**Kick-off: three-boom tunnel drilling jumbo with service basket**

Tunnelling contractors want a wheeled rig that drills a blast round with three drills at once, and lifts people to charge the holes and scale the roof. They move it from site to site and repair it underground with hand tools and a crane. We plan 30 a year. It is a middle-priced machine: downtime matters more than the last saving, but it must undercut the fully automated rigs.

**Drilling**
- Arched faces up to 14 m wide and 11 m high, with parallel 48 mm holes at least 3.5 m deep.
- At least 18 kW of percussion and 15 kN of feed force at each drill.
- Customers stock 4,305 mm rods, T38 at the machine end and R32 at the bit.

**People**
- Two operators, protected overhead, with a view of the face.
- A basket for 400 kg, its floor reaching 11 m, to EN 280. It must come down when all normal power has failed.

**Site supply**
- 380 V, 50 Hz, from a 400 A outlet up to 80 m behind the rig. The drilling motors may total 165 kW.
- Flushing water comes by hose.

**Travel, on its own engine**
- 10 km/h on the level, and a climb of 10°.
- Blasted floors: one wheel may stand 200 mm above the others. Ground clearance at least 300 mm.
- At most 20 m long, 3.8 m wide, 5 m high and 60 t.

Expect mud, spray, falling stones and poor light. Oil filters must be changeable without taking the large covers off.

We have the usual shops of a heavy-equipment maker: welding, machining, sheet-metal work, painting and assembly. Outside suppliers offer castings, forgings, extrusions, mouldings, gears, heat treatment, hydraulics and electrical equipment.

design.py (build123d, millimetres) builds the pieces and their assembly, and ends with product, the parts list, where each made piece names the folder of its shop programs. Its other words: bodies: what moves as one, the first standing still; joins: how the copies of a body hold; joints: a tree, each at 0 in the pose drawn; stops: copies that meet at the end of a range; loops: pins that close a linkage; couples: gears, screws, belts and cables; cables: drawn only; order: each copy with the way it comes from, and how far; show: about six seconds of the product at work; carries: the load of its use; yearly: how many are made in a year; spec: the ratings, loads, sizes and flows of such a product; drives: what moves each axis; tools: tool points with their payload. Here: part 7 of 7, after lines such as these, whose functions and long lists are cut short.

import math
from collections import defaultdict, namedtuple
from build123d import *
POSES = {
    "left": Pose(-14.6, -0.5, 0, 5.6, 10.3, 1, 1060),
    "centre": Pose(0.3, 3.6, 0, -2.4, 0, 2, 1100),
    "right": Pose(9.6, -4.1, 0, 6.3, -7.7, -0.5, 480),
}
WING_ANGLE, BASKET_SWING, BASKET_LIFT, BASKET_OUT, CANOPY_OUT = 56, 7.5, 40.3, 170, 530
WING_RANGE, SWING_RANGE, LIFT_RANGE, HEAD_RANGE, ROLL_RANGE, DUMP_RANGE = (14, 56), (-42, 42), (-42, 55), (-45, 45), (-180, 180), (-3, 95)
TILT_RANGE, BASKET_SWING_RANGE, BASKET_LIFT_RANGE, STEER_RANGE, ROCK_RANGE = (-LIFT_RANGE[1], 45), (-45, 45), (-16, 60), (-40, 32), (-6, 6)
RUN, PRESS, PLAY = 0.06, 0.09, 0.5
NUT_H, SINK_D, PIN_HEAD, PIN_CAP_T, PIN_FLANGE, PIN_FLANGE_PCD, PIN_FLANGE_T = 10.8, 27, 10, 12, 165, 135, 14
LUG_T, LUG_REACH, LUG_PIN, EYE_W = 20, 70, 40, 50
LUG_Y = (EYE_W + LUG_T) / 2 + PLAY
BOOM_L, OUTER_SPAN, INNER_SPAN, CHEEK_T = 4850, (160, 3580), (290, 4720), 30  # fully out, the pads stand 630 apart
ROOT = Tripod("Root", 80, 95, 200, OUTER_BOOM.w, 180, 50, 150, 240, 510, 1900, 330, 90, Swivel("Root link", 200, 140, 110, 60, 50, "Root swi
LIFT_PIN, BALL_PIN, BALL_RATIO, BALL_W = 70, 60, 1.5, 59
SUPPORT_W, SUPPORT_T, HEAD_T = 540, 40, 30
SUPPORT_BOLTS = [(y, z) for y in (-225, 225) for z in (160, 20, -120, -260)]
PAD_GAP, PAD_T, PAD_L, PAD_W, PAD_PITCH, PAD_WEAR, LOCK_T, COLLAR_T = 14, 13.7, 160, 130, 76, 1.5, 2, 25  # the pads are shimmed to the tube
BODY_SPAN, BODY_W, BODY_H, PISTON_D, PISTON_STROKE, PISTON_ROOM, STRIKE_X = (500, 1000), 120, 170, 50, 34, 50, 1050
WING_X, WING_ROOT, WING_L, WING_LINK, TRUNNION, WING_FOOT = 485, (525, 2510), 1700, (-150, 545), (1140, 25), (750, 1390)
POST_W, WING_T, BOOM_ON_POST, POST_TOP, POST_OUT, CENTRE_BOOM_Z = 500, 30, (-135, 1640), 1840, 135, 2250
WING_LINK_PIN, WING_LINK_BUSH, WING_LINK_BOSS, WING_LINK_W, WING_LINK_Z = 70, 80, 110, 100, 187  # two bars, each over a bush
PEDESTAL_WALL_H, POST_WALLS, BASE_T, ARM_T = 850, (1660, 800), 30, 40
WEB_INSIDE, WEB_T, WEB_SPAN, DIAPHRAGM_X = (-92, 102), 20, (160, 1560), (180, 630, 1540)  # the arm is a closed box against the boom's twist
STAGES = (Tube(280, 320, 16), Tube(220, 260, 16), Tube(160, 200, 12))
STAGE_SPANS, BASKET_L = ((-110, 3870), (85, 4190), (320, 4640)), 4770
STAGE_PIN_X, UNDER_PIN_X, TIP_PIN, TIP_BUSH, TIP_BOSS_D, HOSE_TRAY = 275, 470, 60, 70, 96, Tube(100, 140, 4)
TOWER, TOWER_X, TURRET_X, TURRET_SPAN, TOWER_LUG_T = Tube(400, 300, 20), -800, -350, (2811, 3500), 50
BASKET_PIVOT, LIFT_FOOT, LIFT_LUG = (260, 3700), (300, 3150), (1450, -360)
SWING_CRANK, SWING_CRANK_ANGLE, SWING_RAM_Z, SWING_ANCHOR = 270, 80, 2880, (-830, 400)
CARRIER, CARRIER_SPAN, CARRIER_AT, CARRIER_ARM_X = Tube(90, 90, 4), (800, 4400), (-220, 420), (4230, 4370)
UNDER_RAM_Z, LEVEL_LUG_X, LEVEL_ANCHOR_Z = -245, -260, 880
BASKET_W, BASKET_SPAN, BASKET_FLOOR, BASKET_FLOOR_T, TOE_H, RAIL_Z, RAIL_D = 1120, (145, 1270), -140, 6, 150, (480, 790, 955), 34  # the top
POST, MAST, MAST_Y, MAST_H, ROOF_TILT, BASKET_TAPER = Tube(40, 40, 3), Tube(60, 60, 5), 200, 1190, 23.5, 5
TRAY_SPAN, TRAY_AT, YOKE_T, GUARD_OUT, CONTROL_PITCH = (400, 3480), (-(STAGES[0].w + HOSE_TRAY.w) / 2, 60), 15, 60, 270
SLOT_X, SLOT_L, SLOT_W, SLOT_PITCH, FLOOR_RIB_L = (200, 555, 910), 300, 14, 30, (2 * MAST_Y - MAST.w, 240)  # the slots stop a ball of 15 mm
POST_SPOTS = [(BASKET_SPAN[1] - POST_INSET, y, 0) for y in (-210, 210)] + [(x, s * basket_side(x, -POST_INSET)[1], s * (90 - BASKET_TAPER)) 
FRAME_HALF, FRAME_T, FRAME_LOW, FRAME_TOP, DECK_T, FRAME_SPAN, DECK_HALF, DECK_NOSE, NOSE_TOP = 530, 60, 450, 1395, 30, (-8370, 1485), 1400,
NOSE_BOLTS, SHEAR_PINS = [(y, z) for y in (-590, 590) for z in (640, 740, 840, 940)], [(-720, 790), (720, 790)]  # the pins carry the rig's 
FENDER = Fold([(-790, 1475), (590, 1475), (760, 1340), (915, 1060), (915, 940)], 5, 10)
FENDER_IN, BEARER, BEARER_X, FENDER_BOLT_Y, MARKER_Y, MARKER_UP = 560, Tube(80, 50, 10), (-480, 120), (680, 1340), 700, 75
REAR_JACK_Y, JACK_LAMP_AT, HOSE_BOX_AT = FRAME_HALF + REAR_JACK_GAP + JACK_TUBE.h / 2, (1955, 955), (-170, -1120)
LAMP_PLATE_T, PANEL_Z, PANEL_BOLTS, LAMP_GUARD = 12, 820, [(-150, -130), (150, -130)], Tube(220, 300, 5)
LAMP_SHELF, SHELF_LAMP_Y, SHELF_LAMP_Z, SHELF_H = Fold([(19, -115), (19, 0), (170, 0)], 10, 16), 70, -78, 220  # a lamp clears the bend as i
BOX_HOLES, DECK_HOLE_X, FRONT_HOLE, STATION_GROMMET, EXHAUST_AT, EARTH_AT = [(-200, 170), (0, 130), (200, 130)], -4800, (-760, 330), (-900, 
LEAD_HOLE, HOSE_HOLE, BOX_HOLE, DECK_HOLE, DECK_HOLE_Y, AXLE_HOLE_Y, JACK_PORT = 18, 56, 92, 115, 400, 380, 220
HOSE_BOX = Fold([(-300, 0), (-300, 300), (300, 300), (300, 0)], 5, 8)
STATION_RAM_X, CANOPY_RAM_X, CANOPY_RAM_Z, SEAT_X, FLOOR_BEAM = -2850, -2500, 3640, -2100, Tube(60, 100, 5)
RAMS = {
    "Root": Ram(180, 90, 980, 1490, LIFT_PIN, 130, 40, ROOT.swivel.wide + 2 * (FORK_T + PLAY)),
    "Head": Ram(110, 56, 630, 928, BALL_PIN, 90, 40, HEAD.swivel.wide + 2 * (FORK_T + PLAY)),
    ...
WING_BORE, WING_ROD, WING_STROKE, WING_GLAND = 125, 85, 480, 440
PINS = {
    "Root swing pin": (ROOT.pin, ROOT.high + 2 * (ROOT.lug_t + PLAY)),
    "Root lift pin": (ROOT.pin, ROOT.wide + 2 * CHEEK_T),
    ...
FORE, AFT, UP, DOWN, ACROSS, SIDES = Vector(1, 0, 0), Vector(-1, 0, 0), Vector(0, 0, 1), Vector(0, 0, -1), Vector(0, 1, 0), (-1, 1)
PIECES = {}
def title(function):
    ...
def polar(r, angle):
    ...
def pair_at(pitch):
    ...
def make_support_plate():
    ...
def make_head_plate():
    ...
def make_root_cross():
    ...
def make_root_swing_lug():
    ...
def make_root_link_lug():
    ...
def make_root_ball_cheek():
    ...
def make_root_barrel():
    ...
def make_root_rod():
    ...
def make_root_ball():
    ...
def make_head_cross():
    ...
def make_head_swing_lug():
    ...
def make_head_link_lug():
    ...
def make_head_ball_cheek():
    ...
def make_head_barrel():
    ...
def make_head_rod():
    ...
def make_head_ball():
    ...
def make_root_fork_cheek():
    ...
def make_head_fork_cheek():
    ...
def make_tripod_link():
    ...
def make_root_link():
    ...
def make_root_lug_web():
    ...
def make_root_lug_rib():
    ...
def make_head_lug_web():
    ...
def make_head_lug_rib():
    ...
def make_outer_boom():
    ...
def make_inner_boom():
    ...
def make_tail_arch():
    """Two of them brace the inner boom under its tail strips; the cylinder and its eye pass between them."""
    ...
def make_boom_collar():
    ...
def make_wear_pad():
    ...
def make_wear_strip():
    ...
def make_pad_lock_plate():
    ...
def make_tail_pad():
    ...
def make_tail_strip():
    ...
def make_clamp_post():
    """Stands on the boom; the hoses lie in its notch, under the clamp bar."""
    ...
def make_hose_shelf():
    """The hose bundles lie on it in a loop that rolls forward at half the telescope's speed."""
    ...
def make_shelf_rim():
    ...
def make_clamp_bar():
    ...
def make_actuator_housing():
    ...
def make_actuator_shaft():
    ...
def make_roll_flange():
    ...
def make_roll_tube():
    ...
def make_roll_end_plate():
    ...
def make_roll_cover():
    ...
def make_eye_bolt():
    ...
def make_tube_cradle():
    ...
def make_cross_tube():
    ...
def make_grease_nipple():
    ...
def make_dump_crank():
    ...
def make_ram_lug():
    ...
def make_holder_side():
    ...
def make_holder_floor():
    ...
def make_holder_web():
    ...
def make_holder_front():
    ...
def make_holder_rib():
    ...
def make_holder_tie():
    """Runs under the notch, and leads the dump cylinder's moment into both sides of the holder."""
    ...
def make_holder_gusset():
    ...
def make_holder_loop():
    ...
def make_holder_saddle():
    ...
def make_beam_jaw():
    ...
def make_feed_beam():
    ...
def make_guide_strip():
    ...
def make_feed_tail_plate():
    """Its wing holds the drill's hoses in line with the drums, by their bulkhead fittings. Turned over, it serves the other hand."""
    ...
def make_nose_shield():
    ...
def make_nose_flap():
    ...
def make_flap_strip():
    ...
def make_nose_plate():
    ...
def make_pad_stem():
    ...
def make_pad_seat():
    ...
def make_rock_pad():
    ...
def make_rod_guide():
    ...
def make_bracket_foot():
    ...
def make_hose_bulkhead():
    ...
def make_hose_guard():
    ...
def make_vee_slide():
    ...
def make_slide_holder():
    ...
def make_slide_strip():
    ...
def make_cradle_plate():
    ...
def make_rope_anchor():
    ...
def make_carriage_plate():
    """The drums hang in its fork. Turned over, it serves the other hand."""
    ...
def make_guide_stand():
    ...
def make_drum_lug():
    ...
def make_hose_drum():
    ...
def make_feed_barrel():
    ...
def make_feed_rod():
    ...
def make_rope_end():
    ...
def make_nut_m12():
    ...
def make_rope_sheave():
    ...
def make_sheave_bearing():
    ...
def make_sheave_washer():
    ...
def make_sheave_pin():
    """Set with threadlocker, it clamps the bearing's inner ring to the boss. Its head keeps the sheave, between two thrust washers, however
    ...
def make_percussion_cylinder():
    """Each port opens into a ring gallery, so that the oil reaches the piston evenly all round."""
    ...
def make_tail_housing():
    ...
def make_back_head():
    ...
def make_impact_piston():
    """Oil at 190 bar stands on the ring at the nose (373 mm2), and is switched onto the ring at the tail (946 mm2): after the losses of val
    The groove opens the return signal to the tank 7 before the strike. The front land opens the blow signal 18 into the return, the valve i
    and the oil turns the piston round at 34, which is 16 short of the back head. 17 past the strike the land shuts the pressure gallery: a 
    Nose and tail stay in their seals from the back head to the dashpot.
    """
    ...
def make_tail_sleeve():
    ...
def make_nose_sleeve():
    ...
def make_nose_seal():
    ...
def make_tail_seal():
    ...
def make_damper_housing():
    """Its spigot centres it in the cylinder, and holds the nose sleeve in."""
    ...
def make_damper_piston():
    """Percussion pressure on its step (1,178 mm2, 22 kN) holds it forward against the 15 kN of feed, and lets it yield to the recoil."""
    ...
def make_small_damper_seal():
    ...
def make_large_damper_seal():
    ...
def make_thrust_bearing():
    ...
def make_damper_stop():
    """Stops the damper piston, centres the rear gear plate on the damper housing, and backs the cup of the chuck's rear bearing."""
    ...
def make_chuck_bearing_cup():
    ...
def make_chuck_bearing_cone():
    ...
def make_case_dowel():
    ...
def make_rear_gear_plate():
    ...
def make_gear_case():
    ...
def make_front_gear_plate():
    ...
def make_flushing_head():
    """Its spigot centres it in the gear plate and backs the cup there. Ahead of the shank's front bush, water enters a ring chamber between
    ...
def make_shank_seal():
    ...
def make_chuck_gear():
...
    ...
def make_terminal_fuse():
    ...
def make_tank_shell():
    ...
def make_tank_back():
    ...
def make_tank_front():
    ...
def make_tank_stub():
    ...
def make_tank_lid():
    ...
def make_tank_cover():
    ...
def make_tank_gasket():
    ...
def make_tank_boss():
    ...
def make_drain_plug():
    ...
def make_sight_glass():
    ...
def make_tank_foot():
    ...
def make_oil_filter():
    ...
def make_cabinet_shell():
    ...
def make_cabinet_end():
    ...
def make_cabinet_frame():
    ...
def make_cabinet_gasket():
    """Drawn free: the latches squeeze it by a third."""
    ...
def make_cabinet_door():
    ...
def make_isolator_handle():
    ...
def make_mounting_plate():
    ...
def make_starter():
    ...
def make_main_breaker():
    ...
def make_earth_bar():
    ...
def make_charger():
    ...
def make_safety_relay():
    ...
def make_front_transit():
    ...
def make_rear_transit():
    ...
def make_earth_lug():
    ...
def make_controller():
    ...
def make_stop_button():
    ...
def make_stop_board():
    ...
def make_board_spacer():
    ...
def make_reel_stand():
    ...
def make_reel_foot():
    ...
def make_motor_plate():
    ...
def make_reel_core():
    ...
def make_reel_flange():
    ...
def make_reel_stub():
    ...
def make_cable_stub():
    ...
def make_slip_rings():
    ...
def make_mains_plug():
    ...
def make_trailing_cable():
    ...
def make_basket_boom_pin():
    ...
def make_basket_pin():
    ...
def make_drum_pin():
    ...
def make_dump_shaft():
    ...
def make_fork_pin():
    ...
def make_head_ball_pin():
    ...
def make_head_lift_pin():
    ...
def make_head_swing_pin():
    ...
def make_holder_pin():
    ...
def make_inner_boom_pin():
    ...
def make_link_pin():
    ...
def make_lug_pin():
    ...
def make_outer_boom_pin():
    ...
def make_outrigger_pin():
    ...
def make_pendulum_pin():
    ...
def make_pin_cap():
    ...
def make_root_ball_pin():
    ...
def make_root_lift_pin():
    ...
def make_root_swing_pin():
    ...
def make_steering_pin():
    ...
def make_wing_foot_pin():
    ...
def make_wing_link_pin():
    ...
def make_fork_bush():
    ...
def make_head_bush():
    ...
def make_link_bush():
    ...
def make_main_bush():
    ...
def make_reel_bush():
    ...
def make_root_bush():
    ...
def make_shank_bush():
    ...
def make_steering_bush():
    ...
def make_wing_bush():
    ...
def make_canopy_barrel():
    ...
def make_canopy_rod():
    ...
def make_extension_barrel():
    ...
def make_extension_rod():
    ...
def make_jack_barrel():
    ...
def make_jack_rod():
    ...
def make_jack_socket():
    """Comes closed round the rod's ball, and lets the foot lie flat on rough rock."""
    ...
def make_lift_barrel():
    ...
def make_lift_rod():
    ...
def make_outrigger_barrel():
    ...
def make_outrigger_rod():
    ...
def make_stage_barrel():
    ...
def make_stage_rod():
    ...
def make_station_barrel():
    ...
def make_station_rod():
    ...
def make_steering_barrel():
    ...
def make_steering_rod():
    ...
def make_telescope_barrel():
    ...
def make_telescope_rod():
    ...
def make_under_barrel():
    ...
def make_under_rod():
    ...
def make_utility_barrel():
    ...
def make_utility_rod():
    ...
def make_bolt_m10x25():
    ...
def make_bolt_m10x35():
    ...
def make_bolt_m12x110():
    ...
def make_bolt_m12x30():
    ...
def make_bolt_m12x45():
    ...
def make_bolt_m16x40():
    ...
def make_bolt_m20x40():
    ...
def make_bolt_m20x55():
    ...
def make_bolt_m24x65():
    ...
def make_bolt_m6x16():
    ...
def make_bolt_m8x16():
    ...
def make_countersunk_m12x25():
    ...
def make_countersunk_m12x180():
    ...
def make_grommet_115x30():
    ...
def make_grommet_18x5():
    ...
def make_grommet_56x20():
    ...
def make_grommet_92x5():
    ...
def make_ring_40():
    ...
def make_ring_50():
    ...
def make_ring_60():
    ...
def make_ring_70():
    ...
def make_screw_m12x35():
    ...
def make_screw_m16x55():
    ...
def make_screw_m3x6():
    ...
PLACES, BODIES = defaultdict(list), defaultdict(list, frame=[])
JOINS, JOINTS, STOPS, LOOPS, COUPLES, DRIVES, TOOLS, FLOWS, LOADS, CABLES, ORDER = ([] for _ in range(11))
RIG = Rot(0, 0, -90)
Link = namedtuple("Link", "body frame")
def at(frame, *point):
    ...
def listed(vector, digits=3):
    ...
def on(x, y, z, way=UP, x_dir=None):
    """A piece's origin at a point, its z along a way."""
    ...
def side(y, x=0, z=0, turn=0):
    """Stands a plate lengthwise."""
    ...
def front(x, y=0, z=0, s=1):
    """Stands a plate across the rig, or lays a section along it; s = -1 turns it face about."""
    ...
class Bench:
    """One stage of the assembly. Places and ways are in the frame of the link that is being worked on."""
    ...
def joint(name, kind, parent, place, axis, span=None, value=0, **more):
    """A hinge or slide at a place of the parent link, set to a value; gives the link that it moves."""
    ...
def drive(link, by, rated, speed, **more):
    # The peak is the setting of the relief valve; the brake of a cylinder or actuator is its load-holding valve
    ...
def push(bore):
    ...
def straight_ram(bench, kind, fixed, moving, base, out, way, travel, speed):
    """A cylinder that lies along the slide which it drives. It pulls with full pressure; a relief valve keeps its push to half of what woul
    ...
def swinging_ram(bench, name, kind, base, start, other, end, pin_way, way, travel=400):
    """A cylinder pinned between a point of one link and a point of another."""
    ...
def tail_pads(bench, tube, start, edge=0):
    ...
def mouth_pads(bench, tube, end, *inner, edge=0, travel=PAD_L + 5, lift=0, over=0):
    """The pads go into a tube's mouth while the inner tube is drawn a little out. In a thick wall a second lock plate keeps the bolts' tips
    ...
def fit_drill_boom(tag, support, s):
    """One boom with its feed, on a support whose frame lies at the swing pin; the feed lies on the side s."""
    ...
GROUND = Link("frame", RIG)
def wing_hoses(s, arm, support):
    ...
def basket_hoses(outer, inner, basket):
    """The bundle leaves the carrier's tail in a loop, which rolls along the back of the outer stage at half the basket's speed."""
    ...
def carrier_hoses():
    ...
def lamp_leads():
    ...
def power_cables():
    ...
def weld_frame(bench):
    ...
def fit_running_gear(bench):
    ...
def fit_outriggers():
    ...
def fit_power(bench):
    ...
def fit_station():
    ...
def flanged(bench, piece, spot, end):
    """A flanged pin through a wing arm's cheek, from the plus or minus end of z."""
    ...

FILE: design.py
def fit_wing(bench, tag, s):
    """Arm, post, link and cylinder, drawn with x outward and y up; gives the support of the boom."""
    plane, outward, upward = Link("frame", RIG * front(WING_X, s=s)), FORE, ACROSS
    arm = joint(f"{tag} wing", "hinge", plane, Pos(*WING_ROOT), UP, WING_RANGE, WING_ANGLE)
    post = joint(f"{tag} post", "hinge", arm, Pos(WING_L, 0), UP, None, -WING_ANGLE)
    link = joint(f"{tag} wing link", "hinge", plane, Pos(*LINK_ROOT), UP, None, WING_ANGLE)
    LOOPS.append({"between": [link.body, post.body], "at": list(at(link.frame, WING_L, 0, 0)), "axis": [0, 1, 0]})

    box, cheek_z = Bench(f"{tag} wing arm", arm), (POST_W + ARM_T) / 2 + PLAY
    rear = box.put("Wing cheek", Pos(0, 0, -s * cheek_z))
    webs = box.put("Wing top web", side(WEB_INSIDE[1] + WEB_T / 2), way=UP * s, weld=rear)
    ribs = box.put("Wing diaphragm", *(front(x, sum(WEB_INSIDE) / 2) for x in DIAPHRAGM_X), way=UP * s, weld=rear + webs)
    well = box.put("Wing well wall", *(Pos(0, 0, k * (WELL_HALF + WEB_T / 2)) for k in SIDES), way=-upward, weld=webs + ribs[1:])
    webs += box.put("Wing bottom web", side(WEB_INSIDE[0] - WING_T / 2), way=-upward, weld=rear + ribs + well)
    face = box.put("Wing cheek", Pos(0, 0, s * cheek_z), way=UP * s, weld=webs + ribs)
    box.put("Knee doubler", Pos(WING_L, 0, s * (cheek_z + ARM_T / 2 + 10)), way=UP * s, weld=face)
    drive(arm, swinging_ram(box, f"{tag} wing ram", "Wing", arm, (*TRUNNION, 0), plane, (*WING_FOOT, 0), UP, -upward, 27), push(WING_BORE) * 0.4, 3)  # on its shortest lever
    box.then((at(arm.frame.inverse() * plane.frame, *WING_FOOT, 0) - Vector(*TRUNNION)).normalized() * 150, upward * -600)
    for end in SIDES:
        flanged(box, "Trunnion pin", TRUNNION, end)
    bench.to(arm).take(box, outward)
    flanged(bench, "Wing pin", (0, 0), s)
    bench.to(plane).pin("Wing foot pin", on(*WING_FOOT, 0, UP * s))

    column = Bench(f"{tag} post", post)
    rear = column.put("Post plate", Pos(0, 0, (WING_T - POST_W) / 2))
    walls = [column.put(piece, on(x, POST_TOP - length / 2, 0, FORE), weld=rear)[0] for piece, x, length in zip(("Post outer wall", "Post inner wall"), (POST_OUT - 18, POST_IN + 18), POST_WALLS)]
    plates = rear + column.put("Post plate", Pos(0, 0, (POST_W - WING_T) / 2), weld=walls)
    knee = column.put("Wing boss", travel=POST_W + 20, weld=plates)
    support = Link(post.body, Pos(at(post.frame, *BOOM_ON_POST, s * (POST_W / 2 + SUPPORT_T + ROOT.back))) * RIG)
    roof = Pos(-ROOT.back - SUPPORT_T - POST_W / 2, 0, POST_TOP - BOOM_ON_POST[1] + 12)
    cap = column.to(support).put("Post cap", roof * Pos(0, 0, -6) * Rot(0, 0, 90), weld=plates)
    stand = roof * Pos(POST_W / 2 - 85, 0, 0)
    shelf = stand * Pos(0, 0, SHELF_H)
    column.put("Lamp shelf", shelf * side(0), way=FORE, weld=column.put("Shelf stand", stand, weld=cap))
    column.put("Work lamp", *(shelf * front(LAMP_SHELF.path[0][0], k * SHELF_LAMP_Y, SHELF_LAMP_Z) for k in SIDES), way=FORE)
    column.put("Survey prism", shelf * Pos(90, 0, LAMP_SHELF.t))
    column.to(post).bushes("Wing bush", Pos(), POST_W, knee)
    bench.to(post).take(column, upward)
    flanged(bench.to(arm), "Wing pin", (WING_L, 0), -s)

    bar = Bench(f"{tag} wing link", link)
    bosses = bar.put("Wing link boss")
    flats = [bar.put("Wing link", Pos(0, 0, k * WING_LINK_Z), way=UP * k, weld=bosses)[0] for k in SIDES]
    bosses += bar.put("Wing link boss", Pos(WING_L, 0), travel=POST_W, weld=flats)
    for x, seat in zip((0, WING_L), bosses):
        bar.bushes("Fork bush", Pos(x, 0), POST_INSIDE - 2 * PLAY, [seat])
    bench.to(link).take(bar, upward, 230)
    bench.then(AFT * 120, UP * (s * 2000))
    bench.to(plane).pin("Wing link pin", on(*LINK_ROOT, 0, DOWN * s))
    bench.to(post).pin("Wing link pin", on(*WING_LINK, 0, DOWN * s))
    wing_hoses(s, arm, support)
    return support


def fit_basket(basket):
    bench, floor_top, mast_x = Bench("basket", basket), BASKET_FLOOR + BASKET_FLOOR_T, BASKET_SPAN[0] - MAST.w / 2
    floor = bench.put("Basket floor", Pos(0, 0, floor_top - BASKET_FLOOR_T / 2))
    masts, ribs, rib_z = [], [(a + SLOT_L + b) / 2 for a, b in zip(SLOT_X, SLOT_X[1:])], BASKET_FLOOR - POST.h / 2
    bench.put("Floor rib", *(side(FLOOR_RIB_L[0] / 2, x, rib_z) for x in ribs), way=DOWN, weld=floor)
    for s in SIDES:
        joist = bench.put("Floor joist", front(BASKET_SPAN[0] - MAST.w, s * MAST_Y, BASKET_FLOOR - MAST.h / 2), way=DOWN, weld=floor)
        bench.put("Floor side rib", *(on(x, s * (MAST_Y + MAST.w / 2), rib_z, ACROSS * s) for x in ribs), way=DOWN, weld=floor + joist)
        board = bench.put("Toe board", on(0, 0, floor_top + TOE_H / 2, UP * s), weld=floor)
        masts += bench.put("Basket mast", Pos(mast_x, s * MAST_Y, 0), way=AFT, weld=joist + board)
    bench.put("Floor rib", side(FLOOR_RIB_L[0] / 2, mast_x, RAIL_Z[0]), way=AFT, weld=masts)  # the knee rail between the masts
    posts = bench.put("Basket post", *(Pos(x, y, floor_top) * Rot(0, 0, turn) for x, y, turn in POST_SPOTS), weld=floor)
    rail = bench.put("Hand rail", Pos(0, 0, RAIL_Z[0]), travel=900, weld=posts + masts)
    seat = Pos(BASKET_SPAN[1] - 40, 0, RAIL_Z[0] + RAIL_D / 2 + LAMP_PLATE_T)
    bench.put("Prism plate", seat * Pos(0, 0, -LAMP_PLATE_T / 2), weld=rail)
    bench.put("Survey prism", seat)
    outward = [Vector(*polar(1, turn)) for *_, turn in POST_SPOTS]
    spacers = [bench.put("Rail spacer", on(*spot[:2], RAIL_Z[1], way.cross(UP), way) * Pos(POST.w / 2, 0, 0), way=way, weld=[post])[0] for spot, way, post in zip(POST_SPOTS, outward, posts)]
    bench.put("Guard rail", Pos(0, 0, RAIL_Z[1]), travel=600, weld=spacers + masts)
    bench.put("Hand rail", Pos(0, 0, RAIL_Z[2]), weld=posts + masts)
    yoke_x = BASKET_SPAN[0] - MAST.w
    low, high = bench.put("Basket yoke", *(front(yoke_x - YOKE_T / 2, 0, z) for z in (-40, LEVEL_ANCHOR_Z)), way=AFT, weld=masts)
    bench.put("Basket lug", *(side(s * (PINS["Basket pin"][1] - LUG_T) / 2) for s in SIDES), way=AFT, weld=[low])
    bench.put("Ram lug", *(side(s * LUG_Y, 0, LEVEL_ANCHOR_Z, 180) for s in SIDES), way=AFT, weld=[high])
    slope = Pos(mast_x, 0, MAST_H) * Rot(0, -ROOF_TILT, 0)
    sheet = slope * Pos(290, 0, BASKET_FLOOR_T / 2)
    roof = bench.put("Basket roof", sheet, weld=masts)
    for s, mast in zip(SIDES, masts):
        bench.put("Roof gusset", side(s * MAST_Y, BASKET_SPAN[0], MAST_H + MAST.w / 2 * math.tan(math.radians(ROOF_TILT))), way=ACROSS * s, weld=[mast, *roof])
    bench.insert("Roof rim", sheet, end=1, weld=roof)
    bench.put("Roof joist", *(slope * front(-40, s * MAST_Y, BASKET_FLOOR_T + POST.h / 2) for s in SIDES), weld=roof)
    bench.put("Control desk", front(yoke_x, 0, LEVEL_ANCHOR_Z), way=FORE, travel=700)
    bench.then(UP * 1200)
    bench.screw("Bolt m6x16", front(yoke_x + 10, 0, LEVEL_ANCHOR_Z), *pair_at(CONTROL_PITCH))
    TOOLS.append({"on": floor[0], "at": listed(at(basket.frame, sum(BASKET_SPAN) / 2, 0, floor_top)), "payload_kg": 400})
    return bench


def fit_basket_boom(bench):
    turret = joint("basket swing", "hinge", GROUND, Pos(TURRET_X, 0, TURRET_SPAN[0]), UP, BASKET_SWING_RANGE, BASKET_SWING)
    turret = Link(turret.body, turret.frame * Pos(0, 0, -TURRET_SPAN[0]))
    outer = joint("basket lift", "hinge", turret, Pos(BASKET_PIVOT[0], 0, BASKET_PIVOT[1]), -ACROSS, BASKET_LIFT_RANGE, BASKET_LIFT)
    middle = joint("basket telescope", "slide", outer, Pos(), FORE, (0, RAMS["Under"].stroke))
    inner = joint("basket second telescope", "slide", middle, Pos(), FORE, (0, RAMS["Stage"].stroke), BASKET_OUT)
    basket = joint("basket levelling", "hinge", inner, Pos(BASKET_L, 0, 0), ACROSS, BASKET_LIFT_RANGE, BASKET_LIFT)

    head, centre = Bench("turret", turret), Pos(0, 0, sum(TURRET_SPAN) / 2)
    tube = head.put("Turret boss", centre)
    shelves = head.put("Turret shelf", Pos(0, 0, 3020), Pos(0, 0, 3420), travel=600, weld=tube)
    head.put("Swing crank", *(Pos(0, 0, SWING_RAM_Z + s * LUG_Y) * Rot(0, 0, SWING_CRANK_ANGLE) for s in SIDES), way=DOWN, weld=tube)
    head.put("Turret cheek", *(side(s * ((STAGES[0].w + CHEEK_T) / 2 + PLAY)) for s in SIDES), way=FORE, weld=shelves)
    head.bushes("Main bush", centre, TURRET_SPAN[1] - TURRET_SPAN[0], tube)
    bench.to(GROUND).take(head, FORE, 245)
    bench.then(UP * 1200)
    bench.pin("Dump shaft", on(TURRET_X, 0, sum(TURRET_SPAN) / 2, DOWN))
    anchor, crank_pin = (TURRET_X + SWING_ANCHOR[0], SWING_ANCHOR[1], SWING_RAM_Z), (*polar(SWING_CRANK, SWING_CRANK_ANGLE), SWING_RAM_Z)
    drive(turret, swinging_ram(bench, "basket swing ram", "Utility", GROUND, anchor, turret, crank_pin, UP, ACROSS), 17000, 5)
    bench.pin("Lug pin", on(*anchor, DOWN))
    bench.to(turret).pin("Lug pin", on(*crank_pin, DOWN))

    third, level_pin = Bench("inner stage", inner), (BASKET_L + LEVEL_LUG_X, 0, STAGES[2].h / 2 + LUG_REACH)
    tube = third.put("Inner stage", front(0))
    cheeks = third.put("Tip cheek", *(side(s * (STAGES[2].w + CHEEK_T) / 2, BASKET_L) for s in SIDES), way=FORE, weld=tube)
    third.put("Ram lug", *(side(s * LUG_Y, level_pin[0], level_pin[2], 90) for s in SIDES), weld=tube)
    third.bushes("Head bush", side(0, BASKET_L), STAGES[2].w + 2 * CHEEK_T, third.put("Tip boss", side(0, BASKET_L), way=ACROSS, weld=cheeks))
    third.put("Hose carrier", front(CARRIER_SPAN[0], *CARRIER_AT), weld=third.put("Carrier arm", *(front(x) for x in CARRIER_ARM_X), way=-ACROSS, weld=tube))
    tail_pads(third, STAGES[2], STAGE_SPANS[2][0])
    straight_ram(third, "Stage", middle, inner, on(STAGE_PIN_X, 0, 0, FORE, UP), BASKET_OUT, AFT, 4400, 200)
    third.pin("Holder pin", side(0, STAGE_PIN_X + RAMS["Stage"].closed))

    second, under_end = Bench("middle stage", middle), UNDER_PIN_X + RAMS["Under"].closed
    tube = second.put("Middle stage", front(0))
    second.put("Middle collar", front(STAGE_SPANS[1][1] - COLLAR_T / 2), way=FORE, weld=tube)
    second.put("Stage lug", *(side(s * LUG_Y, under_end, UNDER_RAM_Z, -90) for s in SIDES), way=DOWN, weld=tube)
    tail_pads(second, STAGES[1], STAGE_SPANS[1][0])
    second.take(third, FORE, 4200)
    second.pin("Inner boom pin", side(0, STAGE_PIN_X))
    mouth_pads(second, STAGES[1], STAGE_SPANS[1][1], inner)

    first = Bench("basket boom", outer)
    tube = first.put("Outer stage", front(0))
    first.put("Outer collar", front(STAGE_SPANS[0][1] - COLLAR_T / 2), way=FORE, weld=tube)
    first.put("Under lug", *(side(s * LUG_Y, UNDER_PIN_X, UNDER_RAM_Z, -90) for s in SIDES), way=DOWN, weld=tube)
    for s in SIDES:
        cheek = first.put("Root ball cheek", side(s * (STAGES[0].w + CHEEK_T) / 2, *LIFT_LUG), way=DOWN, weld=tube)
        first.put("Lift rib", *(front(LIFT_LUG[0] + x, s * (STAGES[0].w / 2 + CHEEK_T), -STAGES[0].h / 2, s) for x in (20, 150)), way=ACROSS * s, weld=cheek)
    first.put("Hose tray", front(TRAY_SPAN[0], *TRAY_AT), way=-ACROSS, weld=tube)
    first.bushes("Main bush", side(0), STAGES[0].w, tube + first.put("Stage boss", side(0), way=AFT, weld=tube))
    first.take(second, FORE, 4000)
    mouth_pads(first, STAGES[0], STAGE_SPANS[0][1], middle, inner)
    straight_ram(first, "Under", outer, middle, on(UNDER_PIN_X, 0, UNDER_RAM_Z, FORE, DOWN), 0, DOWN, 400, 200)
    first.pin("Lug pin", side(0, UNDER_PIN_X, UNDER_RAM_Z))
    first.to(middle).pin("Lug pin", side(0, under_end, UNDER_RAM_Z))
    first.to(basket).take(fit_basket(basket), FORE)
    first.pin("Basket pin", side(0))
    drive(basket, swinging_ram(first, "levelling ram", "Utility", basket, (0, 0, LEVEL_ANCHOR_Z), inner, level_pin, ACROSS, Vector(-0.94, 0, 0.34).normalized()), 18000, 4)
    first.pin("Lug pin", side(0, 0, LEVEL_ANCHOR_Z))
    first.to(inner).pin("Lug pin", side(0, level_pin[0], level_pin[2]))

    bench.to(outer).take(first, FORE)
    bench.to(turret).pin("Basket boom pin", side(0, *BASKET_PIVOT))
    for s, letter in zip(SIDES, "ab"):
        y = s * (PINS["Root ball pin"][1] - BALL_W) / 2
        pair = swinging_ram(bench, f"basket lift ram {letter}", "Lift", outer, (LIFT_LUG[0], y, LIFT_LUG[1]), turret, (LIFT_FOOT[0], y, LIFT_FOOT[1]), -ACROSS, ACROSS * s, 150)
    drive(outer, pair, 2 * push(RAMS["Lift"].bore) * 0.48, 4)  # two cylinders, on their mean lever over the boom's range; one is named
    bench.pin("Root ball pin", side(0, *LIFT_FOOT))
    bench.to(outer).pin("Root ball pin", side(0, *LIFT_LUG))
    basket_hoses(outer, inner, basket)


def fit_fenders(bench):
    top = FENDER.path[0][1] + FENDER.t
    for s, tag in zip(SIDES, ("left", "right")):
        guard = Bench(f"{tag} fender", GROUND)
        sheet = guard.put(f"{tag.capitalize()} fender", side(0))
        guard.insert("Fender marker", side(0) * marker_seat(s).location, end=1)
        if tag == "left":
            box = guard.put("Hose box", front(HOSE_BOX_AT[0], HOSE_BOX_AT[1], top), weld=sheet)
            face = front(HOSE_BOX_AT[0] - 200, HOSE_BOX_AT[1], top)
            guard.grommets(BOX_HOLE, HOSE_BOX.t, face, guard.put("Hose box back", face * Pos(0, 0, -HOSE_BOX.t / 2), weld=sheet + box), *BOX_HOLES)
        bench.take(guard, ACROSS * s, 1000)
        bench.screw("Bolt m10x25", Pos(0, 0, top), *((x, s * y) for x in BEARER_X for y in FENDER_BOLT_Y))


def fit_rig():
    bench = Bench("rig", GROUND)
    weld_frame(bench)
    bench.take(fit_outriggers(), FORE)
    bench.insert("Shear pin", *(front(FRAME_SPAN[1], *spot) for spot in SHEAR_PINS))
    bench.screw("Screw m12x35", front(FRAME_SPAN[1] - PIN_FLANGE_T, s=-1), *shear_pin_screws())
    bench.screw("Bolt m24x65", front(FRAME_SPAN[1], s=-1), *NOSE_BOLTS)
    fit_power(bench)
    bench.take(fit_station(), UP, 1700)
    bench.screw("Bolt m20x55", on(STATION_RAM_X, 0, FRAME_TOP, DOWN))
    fit_basket_boom(bench)
    supports = {"left": fit_wing(bench, "left", -1), "right": fit_wing(bench, "right", 1)}
    supports["centre"] = Link("frame", RIG * Pos(WING_X + POST_W / 2 + SUPPORT_T + ROOT.back, 0, CENTRE_BOOM_Z))
    fit_fenders(bench.to(GROUND))
    fit_running_gear(bench)
    for tag, support in supports.items():
        bench.to(support).take(fit_drill_boom(tag, support, -1 if tag == "left" else 1), FORE)
        bench.screw_round("Bolt m24x65", front(-ROOT.back), 200, *SUPPORT_BOLTS)
    carrier_hoses()
    lamp_leads()
    power_cables()
    ORDER.extend(bench.steps)


fit_rig()


def copies(make):
    piece = make()
    return [place * piece for place in PLACES[title(make)]]


if __name__ == "__main__":
    assembly = Compound(children=[
        *copies(make_front_frame_side),  # Front frame side
        *copies(make_cross_plate),  # Cross plate
        *copies(make_front_belly),  # Front belly
        *copies(make_rear_frame_side),  # Rear frame side
        *copies(make_rear_belly),  # Rear belly
        *copies(make_axle_bolster),  # Axle bolster
        *copies(make_front_axle),  # Front axle
        *copies(make_frame_nose),  # Frame nose
        *copies(make_bumper),  # Bumper
        *copies(make_drive_plate),  # Drive plate
        *copies(make_deck_bracket),  # Deck bracket
        *copies(make_wing_foot_lug),  # Wing foot lug
        *copies(make_jack_spacer),  # Jack spacer
        *copies(make_jack_housing),  # Jack housing
        *copies(make_jack_plate),  # Jack plate
        *copies(make_jack_cap),  # Jack cap
        *copies(make_cable_eye),  # Cable eye
        *copies(make_front_deck),  # Front deck
        *copies(make_rear_deck),  # Rear deck
        *copies(make_nose_cover),  # Nose cover
        *copies(make_side_step),  # Side step
        *copies(make_fender_bearer),  # Fender bearer
        *copies(make_valve_panel),  # Valve panel
        *copies(make_tower),  # Tower
        *copies(make_tower_cap),  # Tower cap
        *copies(make_tower_lug),  # Tower lug
        *copies(make_swing_anchor),  # Swing anchor
        *copies(make_pedestal_base),  # Pedestal base
        *copies(make_pedestal_plate),  # Pedestal plate
        *copies(make_pedestal_wall),  # Pedestal wall
        *copies(make_pedestal_rib),  # Pedestal rib
        *copies(make_wing_boss),  # Wing boss
        *copies(make_wing_bush),  # Wing bush
        *copies(make_station_guide),  # Station guide
        *copies(make_hood_end),  # Hood end
        *copies(make_hood_rail),  # Hood rail
        *copies(make_grommet_115x30),  # Grommet 115x30
        *copies(make_grommet_56x20),  # Grommet 56x20
        *copies(make_outrigger_back),  # Outrigger back
        *copies(make_arm_guide),  # Arm guide
        *copies(make_lashing_eye),  # Lashing eye
        *copies(make_outrigger_lid),  # Outrigger lid
        *copies(make_outrigger_face),  # Outrigger face
        *copies(make_arm_flange),  # Arm flange
        *copies(make_arm_web),  # Arm web
        *copies(make_jack_lamp_plate),  # Jack lamp plate
        *copies(make_lamp_guard),  # Lamp guard
        *copies(make_grommet_18x5),  # Grommet 18x5
        *copies(make_work_lamp),  # Work lamp
        *copies(make_jack_barrel),  # Jack barrel
        *copies(make_jack_rod),  # Jack rod
        *copies(make_jack_socket),  # Jack socket
        *copies(make_bolt_m16x40),  # Bolt m16x40
        *copies(make_foot_sole),  # Foot sole
        *copies(make_foot_boss),  # Foot boss
        *copies(make_countersunk_m12x25),  # Countersunk m12x25
        *copies(make_outrigger_barrel),  # Outrigger barrel
        *copies(make_outrigger_rod),  # Outrigger rod
        *copies(make_arm_pin),  # Arm pin
        *copies(make_tail_strip),  # Tail strip
        *copies(make_tail_pad),  # Tail pad
        *copies(make_wear_strip),  # Wear strip
        *copies(make_pad_lock_plate),  # Pad lock plate
        *copies(make_bolt_m12x45),  # Bolt m12x45
        *copies(make_wear_pad),  # Wear pad
        *copies(make_outrigger_pin),  # Outrigger pin
        *copies(make_ring_40),  # Ring 40
        *copies(make_lamp_panel),  # Lamp panel
        *copies(make_bolt_m10x25),  # Bolt m10x25
        *copies(make_shear_pin),  # Shear pin
        *copies(make_screw_m12x35),  # Screw m12x35
        *copies(make_bolt_m24x65),  # Bolt m24x65
        *copies(make_earth_lug),  # Earth lug
        *copies(make_power_pack),  # Power pack
        *copies(make_diesel_unit),  # Diesel unit
        *copies(make_compressor),  # Compressor
        *copies(make_water_pump),  # Water pump
        *copies(make_emergency_pump),  # Emergency pump
        *copies(make_battery),  # Battery
        *copies(make_terminal_fuse),  # Terminal fuse
        *copies(make_tank_shell),  # Tank shell
        *copies(make_tank_back),  # Tank back
        *copies(make_tank_front),  # Tank front
        *copies(make_tank_stub),  # Tank stub
        *copies(make_tank_lid),  # Tank lid
        *copies(make_tank_foot),  # Tank foot
        *copies(make_tank_boss),  # Tank boss
        *copies(make_sight_glass),  # Sight glass
        *copies(make_drain_plug),  # Drain plug
        *copies(make_tank_gasket),  # Tank gasket
        *copies(make_tank_cover),  # Tank cover
        *copies(make_oil_filter),  # Oil filter
        *copies(make_cabinet_shell),  # Cabinet shell
        *copies(make_mounting_plate),  # Mounting plate
        *copies(make_cabinet_end),  # Cabinet end
        *copies(make_cabinet_frame),  # Cabinet frame
        *copies(make_front_transit),  # Front transit
        *copies(make_bolt_m10x35),  # Bolt m10x35
        *copies(make_rear_transit),  # Rear transit
        *copies(make_main_breaker),  # Main breaker
        *copies(make_bolt_m8x16),  # Bolt m8x16
        *copies(make_starter),  # Starter
        *copies(make_earth_bar),  # Earth bar
        *copies(make_controller),  # Controller
        *copies(make_charger),  # Charger
        *copies(make_safety_relay),  # Safety relay
        *copies(make_board_spacer),  # Board spacer
        *copies(make_stop_board),  # Stop board
        *copies(make_screw_m3x6),  # Screw m3x6
        *copies(make_cabinet_gasket),  # Cabinet gasket
        *copies(make_cabinet_door),  # Cabinet door
        *copies(make_latch_case),  # Latch case
        *copies(make_latch_handle),  # Latch handle
        *copies(make_bolt_m6x16),  # Bolt m6x16
        *copies(make_hinge_pin_leaf),  # Hinge pin leaf
        *copies(make_hinge_eye_leaf),  # Hinge eye leaf
        *copies(make_isolator_handle),  # Isolator handle
        *copies(make_hood_roof),  # Hood roof
        *copies(make_roof_hatch),  # Roof hatch
        *copies(make_bay_side),  # Bay side
        *copies(make_narrow_door),  # Narrow door
        *copies(make_hood_side),  # Hood side
        *copies(make_hood_door),  # Hood door
        *copies(make_reel_core),  # Reel core
        *copies(make_reel_flange),  # Reel flange
        *copies(make_cable_stub),  # Cable stub
        *copies(make_reel_stub),  # Reel stub
        *copies(make_trailing_cable),  # Trailing cable
        *copies(make_reel_stand),  # Reel stand
        *copies(make_reel_foot),  # Reel foot
        *copies(make_motor_plate),  # Motor plate
        *copies(make_reel_bush),  # Reel bush
        *copies(make_stop_button),  # Stop button
        *copies(make_slip_rings),  # Slip rings
        *copies(make_motor_case),  # Motor case
        *copies(make_motor_shaft),  # Motor shaft
        *copies(make_mains_plug),  # Mains plug
        *copies(make_valve_bank),  # Valve bank
        *copies(make_flushing_valves),  # Flushing valves
        *copies(make_standby_manifold),  # Standby manifold
        *copies(make_canopy),  # Canopy
        *copies(make_canopy_post),  # Canopy post
        *copies(make_canopy_rib),  # Canopy rib
        *copies(make_flood_plate),  # Flood plate
        *copies(make_flood_lamp),  # Flood lamp
        *copies(make_station_floor),  # Station floor
        *copies(make_guide_sleeve),  # Guide sleeve
        *copies(make_bolt_m12x30),  # Bolt m12x30
        *copies(make_canopy_sleeve),  # Canopy sleeve
        *copies(make_station_beam),  # Station beam
        *copies(make_canopy_bridge),  # Canopy bridge
        *copies(make_station_wall),  # Station wall
        *copies(make_station_rail),  # Station rail
        *copies(make_station_back_wall),  # Station back wall
        *copies(make_desk_bracket),  # Desk bracket
        *copies(make_station_desk),  # Station desk
        *copies(make_trip_edge),  # Trip edge
        *copies(make_grommet_92x5),  # Grommet 92x5
        *copies(make_control_desk),  # Control desk
        *copies(make_seat),  # Seat
        *copies(make_station_barrel),  # Station barrel
        *copies(make_station_rod),  # Station rod
        *copies(make_canopy_barrel),  # Canopy barrel
        *copies(make_canopy_rod),  # Canopy rod
        *copies(make_bolt_m20x40),  # Bolt m20x40
        *copies(make_bolt_m20x55),  # Bolt m20x55
        *copies(make_turret_boss),  # Turret boss
        *copies(make_turret_shelf),  # Turret shelf
        *copies(make_swing_crank),  # Swing crank
        *copies(make_turret_cheek),  # Turret cheek
        *copies(make_main_bush),  # Main bush
        *copies(make_dump_shaft),  # Dump shaft
        *copies(make_pin_cap),  # Pin cap
        *copies(make_utility_barrel),  # Utility barrel
        *copies(make_utility_rod),  # Utility rod
        *copies(make_lug_pin),  # Lug pin
        *copies(make_inner_stage),  # Inner stage
        *copies(make_tip_cheek),  # Tip cheek
        *copies(make_ram_lug),  # Ram lug
        *copies(make_tip_boss),  # Tip boss
        *copies(make_head_bush),  # Head bush
        *copies(make_carrier_arm),  # Carrier arm
        *copies(make_hose_carrier),  # Hose carrier
        *copies(make_stage_barrel),  # Stage barrel
        *copies(make_stage_rod),  # Stage rod
        *copies(make_holder_pin),  # Holder pin
        *copies(make_middle_stage),  # Middle stage
        *copies(make_middle_collar),  # Middle collar
        *copies(make_stage_lug),  # Stage lug
        *copies(make_inner_boom_pin),  # Inner boom pin
        *copies(make_outer_stage),  # Outer stage
        *copies(make_outer_collar),  # Outer collar
        *copies(make_under_lug),  # Under lug
        *copies(make_root_ball_cheek),  # Root ball cheek
        *copies(make_lift_rib),  # Lift rib
        *copies(make_hose_tray),  # Hose tray
        *copies(make_stage_boss),  # Stage boss
        *copies(make_under_barrel),  # Under barrel
        *copies(make_under_rod),  # Under rod
        *copies(make_basket_floor),  # Basket floor
        *copies(make_floor_rib),  # Floor rib
        *copies(make_floor_joist),  # Floor joist
        *copies(make_floor_side_rib),  # Floor side rib

        *copies(make_toe_board),  # Toe board
        *copies(make_basket_mast),  # Basket mast
        *copies(make_basket_post),  # Basket post
        *copies(make_hand_rail),  # Hand rail
        *copies(make_prism_plate),  # Prism plate
        *copies(make_survey_prism),  # Survey prism
        *copies(make_rail_spacer),  # Rail spacer
        *copies(make_guard_rail),  # Guard rail
        *copies(make_basket_yoke),  # Basket yoke
        *copies(make_basket_lug),  # Basket lug
        *copies(make_basket_roof),  # Basket roof
        *copies(make_roof_gusset),  # Roof gusset
        *copies(make_roof_rim),  # Roof rim
        *copies(make_roof_joist),  # Roof joist
        *copies(make_basket_pin),  # Basket pin
        *copies(make_ring_60),  # Ring 60
        *copies(make_basket_boom_pin),  # Basket boom pin
        *copies(make_lift_barrel),  # Lift barrel
        *copies(make_lift_rod),  # Lift rod
        *copies(make_root_ball_pin),  # Root ball pin
        *copies(make_ring_70),  # Ring 70
        *copies(make_wing_cheek),  # Wing cheek
        *copies(make_wing_top_web),  # Wing top web
        *copies(make_wing_diaphragm),  # Wing diaphragm
        *copies(make_wing_well_wall),  # Wing well wall
        *copies(make_wing_bottom_web),  # Wing bottom web
        *copies(make_knee_doubler),  # Knee doubler
        *copies(make_wing_barrel),  # Wing barrel
        *copies(make_wing_rod),  # Wing rod
        *copies(make_trunnion_pin),  # Trunnion pin
        *copies(make_wing_pin),  # Wing pin
        *copies(make_wing_foot_pin),  # Wing foot pin
        *copies(make_post_plate),  # Post plate
        *copies(make_post_outer_wall),  # Post outer wall
        *copies(make_post_inner_wall),  # Post inner wall
        *copies(make_post_cap),  # Post cap
        *copies(make_shelf_stand),  # Shelf stand
        *copies(make_lamp_shelf),  # Lamp shelf
        *copies(make_wing_link_boss),  # Wing link boss
        *copies(make_wing_link),  # Wing link
        *copies(make_fork_bush),  # Fork bush
        *copies(make_wing_link_pin),  # Wing link pin
        *copies(make_left_fender),  # Left fender
        *copies(make_fender_marker),  # Fender marker
        *copies(make_hose_box),  # Hose box
        *copies(make_hose_box_back),  # Hose box back
        *copies(make_right_fender),  # Right fender
        *copies(make_drive_case),  # Drive case
        *copies(make_drive_hub),  # Drive hub
        *copies(make_wheel_rim),  # Wheel rim
        *copies(make_tyre),  # Tyre
        *copies(make_rear_axle),  # Rear axle
        *copies(make_steering_anchor),  # Steering anchor
        *copies(make_steering_bush),  # Steering bush
        *copies(make_root_bush),  # Root bush
        *copies(make_pendulum_pin),  # Pendulum pin
        *copies(make_knuckle_lug),  # Knuckle lug
        *copies(make_kingpin_washer),  # Kingpin washer
        *copies(make_root_swing_pin),  # Root swing pin
        *copies(make_tie_rod),  # Tie rod
        *copies(make_tie_rod_prong),  # Tie rod prong
        *copies(make_steering_pin),  # Steering pin
        *copies(make_steering_barrel),  # Steering barrel
        *copies(make_steering_rod),  # Steering rod
        *copies(make_rear_rim),  # Rear rim
        *copies(make_rear_tyre),  # Rear tyre
        *copies(make_inner_boom),  # Inner boom
        *copies(make_head_fork_cheek),  # Head fork cheek
        *copies(make_head_ball_cheek),  # Head ball cheek
        *copies(make_tail_arch),  # Tail arch
        *copies(make_telescope_barrel),  # Telescope barrel
        *copies(make_telescope_rod),  # Telescope rod
        *copies(make_outer_boom),  # Outer boom
        *copies(make_boom_collar),  # Boom collar
        *copies(make_root_fork_cheek),  # Root fork cheek
        *copies(make_clamp_post),  # Clamp post
        *copies(make_hose_shelf),  # Hose shelf
        *copies(make_shelf_rim),  # Shelf rim
        *copies(make_clamp_bar),  # Clamp bar
        *copies(make_outer_boom_pin),  # Outer boom pin
        *copies(make_root_cross),  # Root cross
        *copies(make_root_lift_pin),  # Root lift pin
        *copies(make_support_plate),  # Support plate
        *copies(make_root_swing_lug),  # Root swing lug
        *copies(make_root_link_lug),  # Root link lug
        *copies(make_root_lug_web),  # Root lug web
        *copies(make_root_lug_rib),  # Root lug rib
        *copies(make_root_link),  # Root link
        *copies(make_root_barrel),  # Root barrel
        *copies(make_root_rod),  # Root rod
        *copies(make_root_ball),  # Root ball
        *copies(make_fork_pin),  # Fork pin
        *copies(make_head_cross),  # Head cross
        *copies(make_head_lift_pin),  # Head lift pin
        *copies(make_head_plate),  # Head plate
        *copies(make_head_swing_lug),  # Head swing lug
        *copies(make_head_link_lug),  # Head link lug
        *copies(make_head_lug_web),  # Head lug web
        *copies(make_head_lug_rib),  # Head lug rib
        *copies(make_head_swing_pin),  # Head swing pin
        *copies(make_tripod_link),  # Tripod link
        *copies(make_link_bush),  # Link bush
        *copies(make_link_pin),  # Link pin
        *copies(make_ring_50),  # Ring 50
        *copies(make_head_barrel),  # Head barrel
        *copies(make_head_rod),  # Head rod
        *copies(make_head_ball),  # Head ball
        *copies(make_head_ball_pin),  # Head ball pin
        *copies(make_actuator_housing),  # Actuator housing
        *copies(make_actuator_shaft),  # Actuator shaft
        *copies(make_roll_flange),  # Roll flange
        *copies(make_roll_tube),  # Roll tube
        *copies(make_roll_end_plate),  # Roll end plate
        *copies(make_tube_cradle),  # Tube cradle
        *copies(make_cross_tube),  # Cross tube
        *copies(make_dump_crank),  # Dump crank
        *copies(make_grease_nipple),  # Grease nipple
        *copies(make_roll_cover),  # Roll cover
        *copies(make_eye_bolt),  # Eye bolt
        *copies(make_screw_m16x55),  # Screw m16x55
        *copies(make_holder_floor),  # Holder floor
        *copies(make_holder_side),  # Holder side
        *copies(make_holder_web),  # Holder web
        *copies(make_holder_front),  # Holder front
        *copies(make_holder_rib),  # Holder rib
        *copies(make_holder_tie),  # Holder tie
        *copies(make_holder_gusset),  # Holder gusset
        *copies(make_holder_loop),  # Holder loop
        *copies(make_holder_saddle),  # Holder saddle
        *copies(make_extension_barrel),  # Extension barrel
        *copies(make_extension_rod),  # Extension rod
        *copies(make_percussion_cylinder),  # Percussion cylinder
        *copies(make_impact_piston),  # Impact piston
        *copies(make_tail_sleeve),  # Tail sleeve
        *copies(make_tail_seal),  # Tail seal
        *copies(make_nose_sleeve),  # Nose sleeve
        *copies(make_nose_seal),  # Nose seal
        *copies(make_tail_housing),  # Tail housing
        *copies(make_back_head),  # Back head
        *copies(make_bolt_m12x110),  # Bolt m12x110
        *copies(make_damper_piston),  # Damper piston
        *copies(make_shank_bush),  # Shank bush
        *copies(make_small_damper_seal),  # Small damper seal
        *copies(make_large_damper_seal),  # Large damper seal
        *copies(make_thrust_bearing),  # Thrust bearing
        *copies(make_damper_housing),  # Damper housing
        *copies(make_damper_stop),  # Damper stop
        *copies(make_rear_gear_plate),  # Rear gear plate
        *copies(make_countersunk_m12x180),  # Countersunk m12x180
        *copies(make_drill_pinion),  # Drill pinion
        *copies(make_shank),  # Shank
        *copies(make_chuck_gear),  # Chuck gear
        *copies(make_chuck_bearing_cone),  # Chuck bearing cone
        *copies(make_chuck_bearing_cup),  # Chuck bearing cup
        *copies(make_gear_case),  # Gear case
        *copies(make_front_gear_plate),  # Front gear plate
        *copies(make_case_dowel),  # Case dowel
        *copies(make_flushing_head),  # Flushing head
        *copies(make_shank_seal),  # Shank seal
        *copies(make_reversing_valve),  # Reversing valve
        *copies(make_accumulator),  # Accumulator
        *copies(make_cradle_plate),  # Cradle plate
        *copies(make_rope_anchor),  # Rope anchor
        *copies(make_rope_end),  # Rope end
        *copies(make_slide_holder),  # Slide holder
        *copies(make_vee_slide),  # Vee slide
        *copies(make_slide_strip),  # Slide strip
        *copies(make_carriage_plate),  # Carriage plate
        *copies(make_guide_stand),  # Guide stand
        *copies(make_drum_lug),  # Drum lug
        *copies(make_rod_guide),  # Rod guide
        *copies(make_hose_drum),  # Hose drum
        *copies(make_drum_pin),  # Drum pin
        *copies(make_feed_beam),  # Feed beam
        *copies(make_guide_strip),  # Guide strip
        *copies(make_feed_rod),  # Feed rod
        *copies(make_feed_barrel),  # Feed barrel
        *copies(make_rope_sheave),  # Rope sheave
        *copies(make_sheave_bearing),  # Sheave bearing
        *copies(make_sheave_washer),  # Sheave washer
        *copies(make_sheave_pin),  # Sheave pin
        *copies(make_feed_tail_plate),  # Feed tail plate
        *copies(make_nut_m12),  # Nut m12
        *copies(make_coupling_sleeve),  # Coupling sleeve
        *copies(make_drill_rod),  # Drill rod
        *copies(make_nose_plate),  # Nose plate
        *copies(make_pad_stem),  # Pad stem
        *copies(make_pad_seat),  # Pad seat
        *copies(make_nose_shield),  # Nose shield
        *copies(make_nose_flap),  # Nose flap
        *copies(make_flap_strip),  # Flap strip
        *copies(make_drill_bit),  # Drill bit
        *copies(make_rock_pad),  # Rock pad
        *copies(make_bracket_foot),  # Bracket foot
        *copies(make_hose_bulkhead),  # Hose bulkhead
        *copies(make_hose_guard),  # Hose guard
        *copies(make_beam_jaw),  # Beam jaw
    ])


def all_booms(axis, *values):
    return {f"{tag} {axis}": value for tag, value in zip(POSES, values * 3)}


product = {
    "name": "Three-boom tunnel drilling jumbo with service basket",
    "yearly": 30,

    "pieces": PIECES,  # bolts are grade 8.8, set with threadlocker; of the grease nipples only those on the cross tubes are drawn
    "bodies": BODIES,
    "joins": JOINS,  # MAG welds: butt welds at the seams of frame sides and deck, fillet welds elsewhere. Lugs and cheeks are spaced in a jig; each weldment is then line-bored, and painted last
    "joints": JOINTS,  # the controller keeps booms, feeds and basket apart
    "stops": STOPS,  # the back head stops the impact piston only when the oil is off
    "loops": LOOPS,
    "couples": COUPLES,
    "drives": DRIVES,
    "tools": TOOLS,
    # Supply rails, and what hangs on them:
    #   380 V 50 Hz three-phase, 360 A: plug, trailing cable (55 mm), slip rings, main breaker; from it three starters, each with a 55 kW motor (105 A, 30 mm), compressor and water pump (22 A each, 16 mm) and the charger.
    #   Earth: the cable's fourth core, the earth bar, and a lug on a bolt of its own in the deck; each motor has an earth core in its cable.
    #   24 V, 40 A: two batteries in series, fused at the plus post, with alternator and starter (18 mm) and the charger (10 mm), whose fuses feed the safety relay and four controllers (6 mm).
    #   CAN with 24 V (12 mm): controllers to diesel, valve banks and control desks; the lamp leads (10 and 14 mm) hang on outputs of the valve banks.
    #   Stop loop: two channels from the safety relay through the buttons at the reel (10 mm) and, in cores of the CAN cables, those at the steps and on the desks. It holds off until a desk's reset button is pressed,
    #     and only if the mirror contacts of all five starters show them open. Its contacts feed J1 of the stop board and the controllers' outputs: valve banks, and the diesel's fuel and brake release valves.
    #   Stop board: a controller starts each motor singly through J2; J3 to J7 (0.4 A each) hold the coils of the three starters, the water pump and the compressor. The trip edges stop the station's descent.
    #     The same controller lets a drill motor run only while the reel's limit switch (10 mm) shows that enough cable is out.
    #   Oil, 210 bar: tank (60 mm), pumps (32 mm), valve banks, cylinders and motors, and back (45 mm) through cooler and filters; each pack feeds the bank of one boom.
    #     The diesel's pumps feed the wheel drives and, through the standby manifold (25 mm), all four banks; so does the emergency pump (16 mm), which hangs on the batteries (110 A, 14 mm).
    #   Water at 15 bar (50 and 40 mm) and oiled air (25 mm) go to the flushing valves, and from there in each boom's bundle to its drill's flushing head and gear case.
    # The stroke transducers lie inside the cylinders of wings, booms and feeds; their leads and those of the roll encoders (8 mm) run with the hoses to the CAN bus
    "cables": CABLES,
    "order": ORDER,
    "carries": [{"on": ["Basket floor-1"], "newtons": 3920}],
    "show": [
        {"move": {"left wing": -25, "right wing": -25, "basket lift": -10, "basket levelling": -10, "basket swing": -9, "basket telescope": 1500, "basket second telescope": 1000, "canopy lift": 150}, "seconds": 2},
        {"move": {**all_booms("swing", -6, -10, 10), **all_booms("head swing", 6, 10, -10), **all_booms("lift", -14, -10, 16), **all_booms("head tilt", 14, 10, -16),
                  **all_booms("telescope", 900), **all_booms("roll", -20, 30, 20)}, "seconds": 2},
        {"move": {**all_booms("extension", 450, 400, 900), **all_booms("dump", 4)}, "seconds": 1},
        {"move": {**all_booms("drill feed", 3600), **all_booms("rotation", 1440), **all_booms("percussion", -PISTON_STROKE)}, "seconds": 2.5, "steady": True},
        {"move": {**all_booms("drill feed", 0), **all_booms("percussion", 0)}, "seconds": 1},
        {"move": {"left dump": 30, "right dump": 30}, "seconds": 1},
    ],
    "spec": {"grams": 51_000_000, "volts": 380, "watts": 165_000, "flows": FLOWS, "loads": LOADS},
}
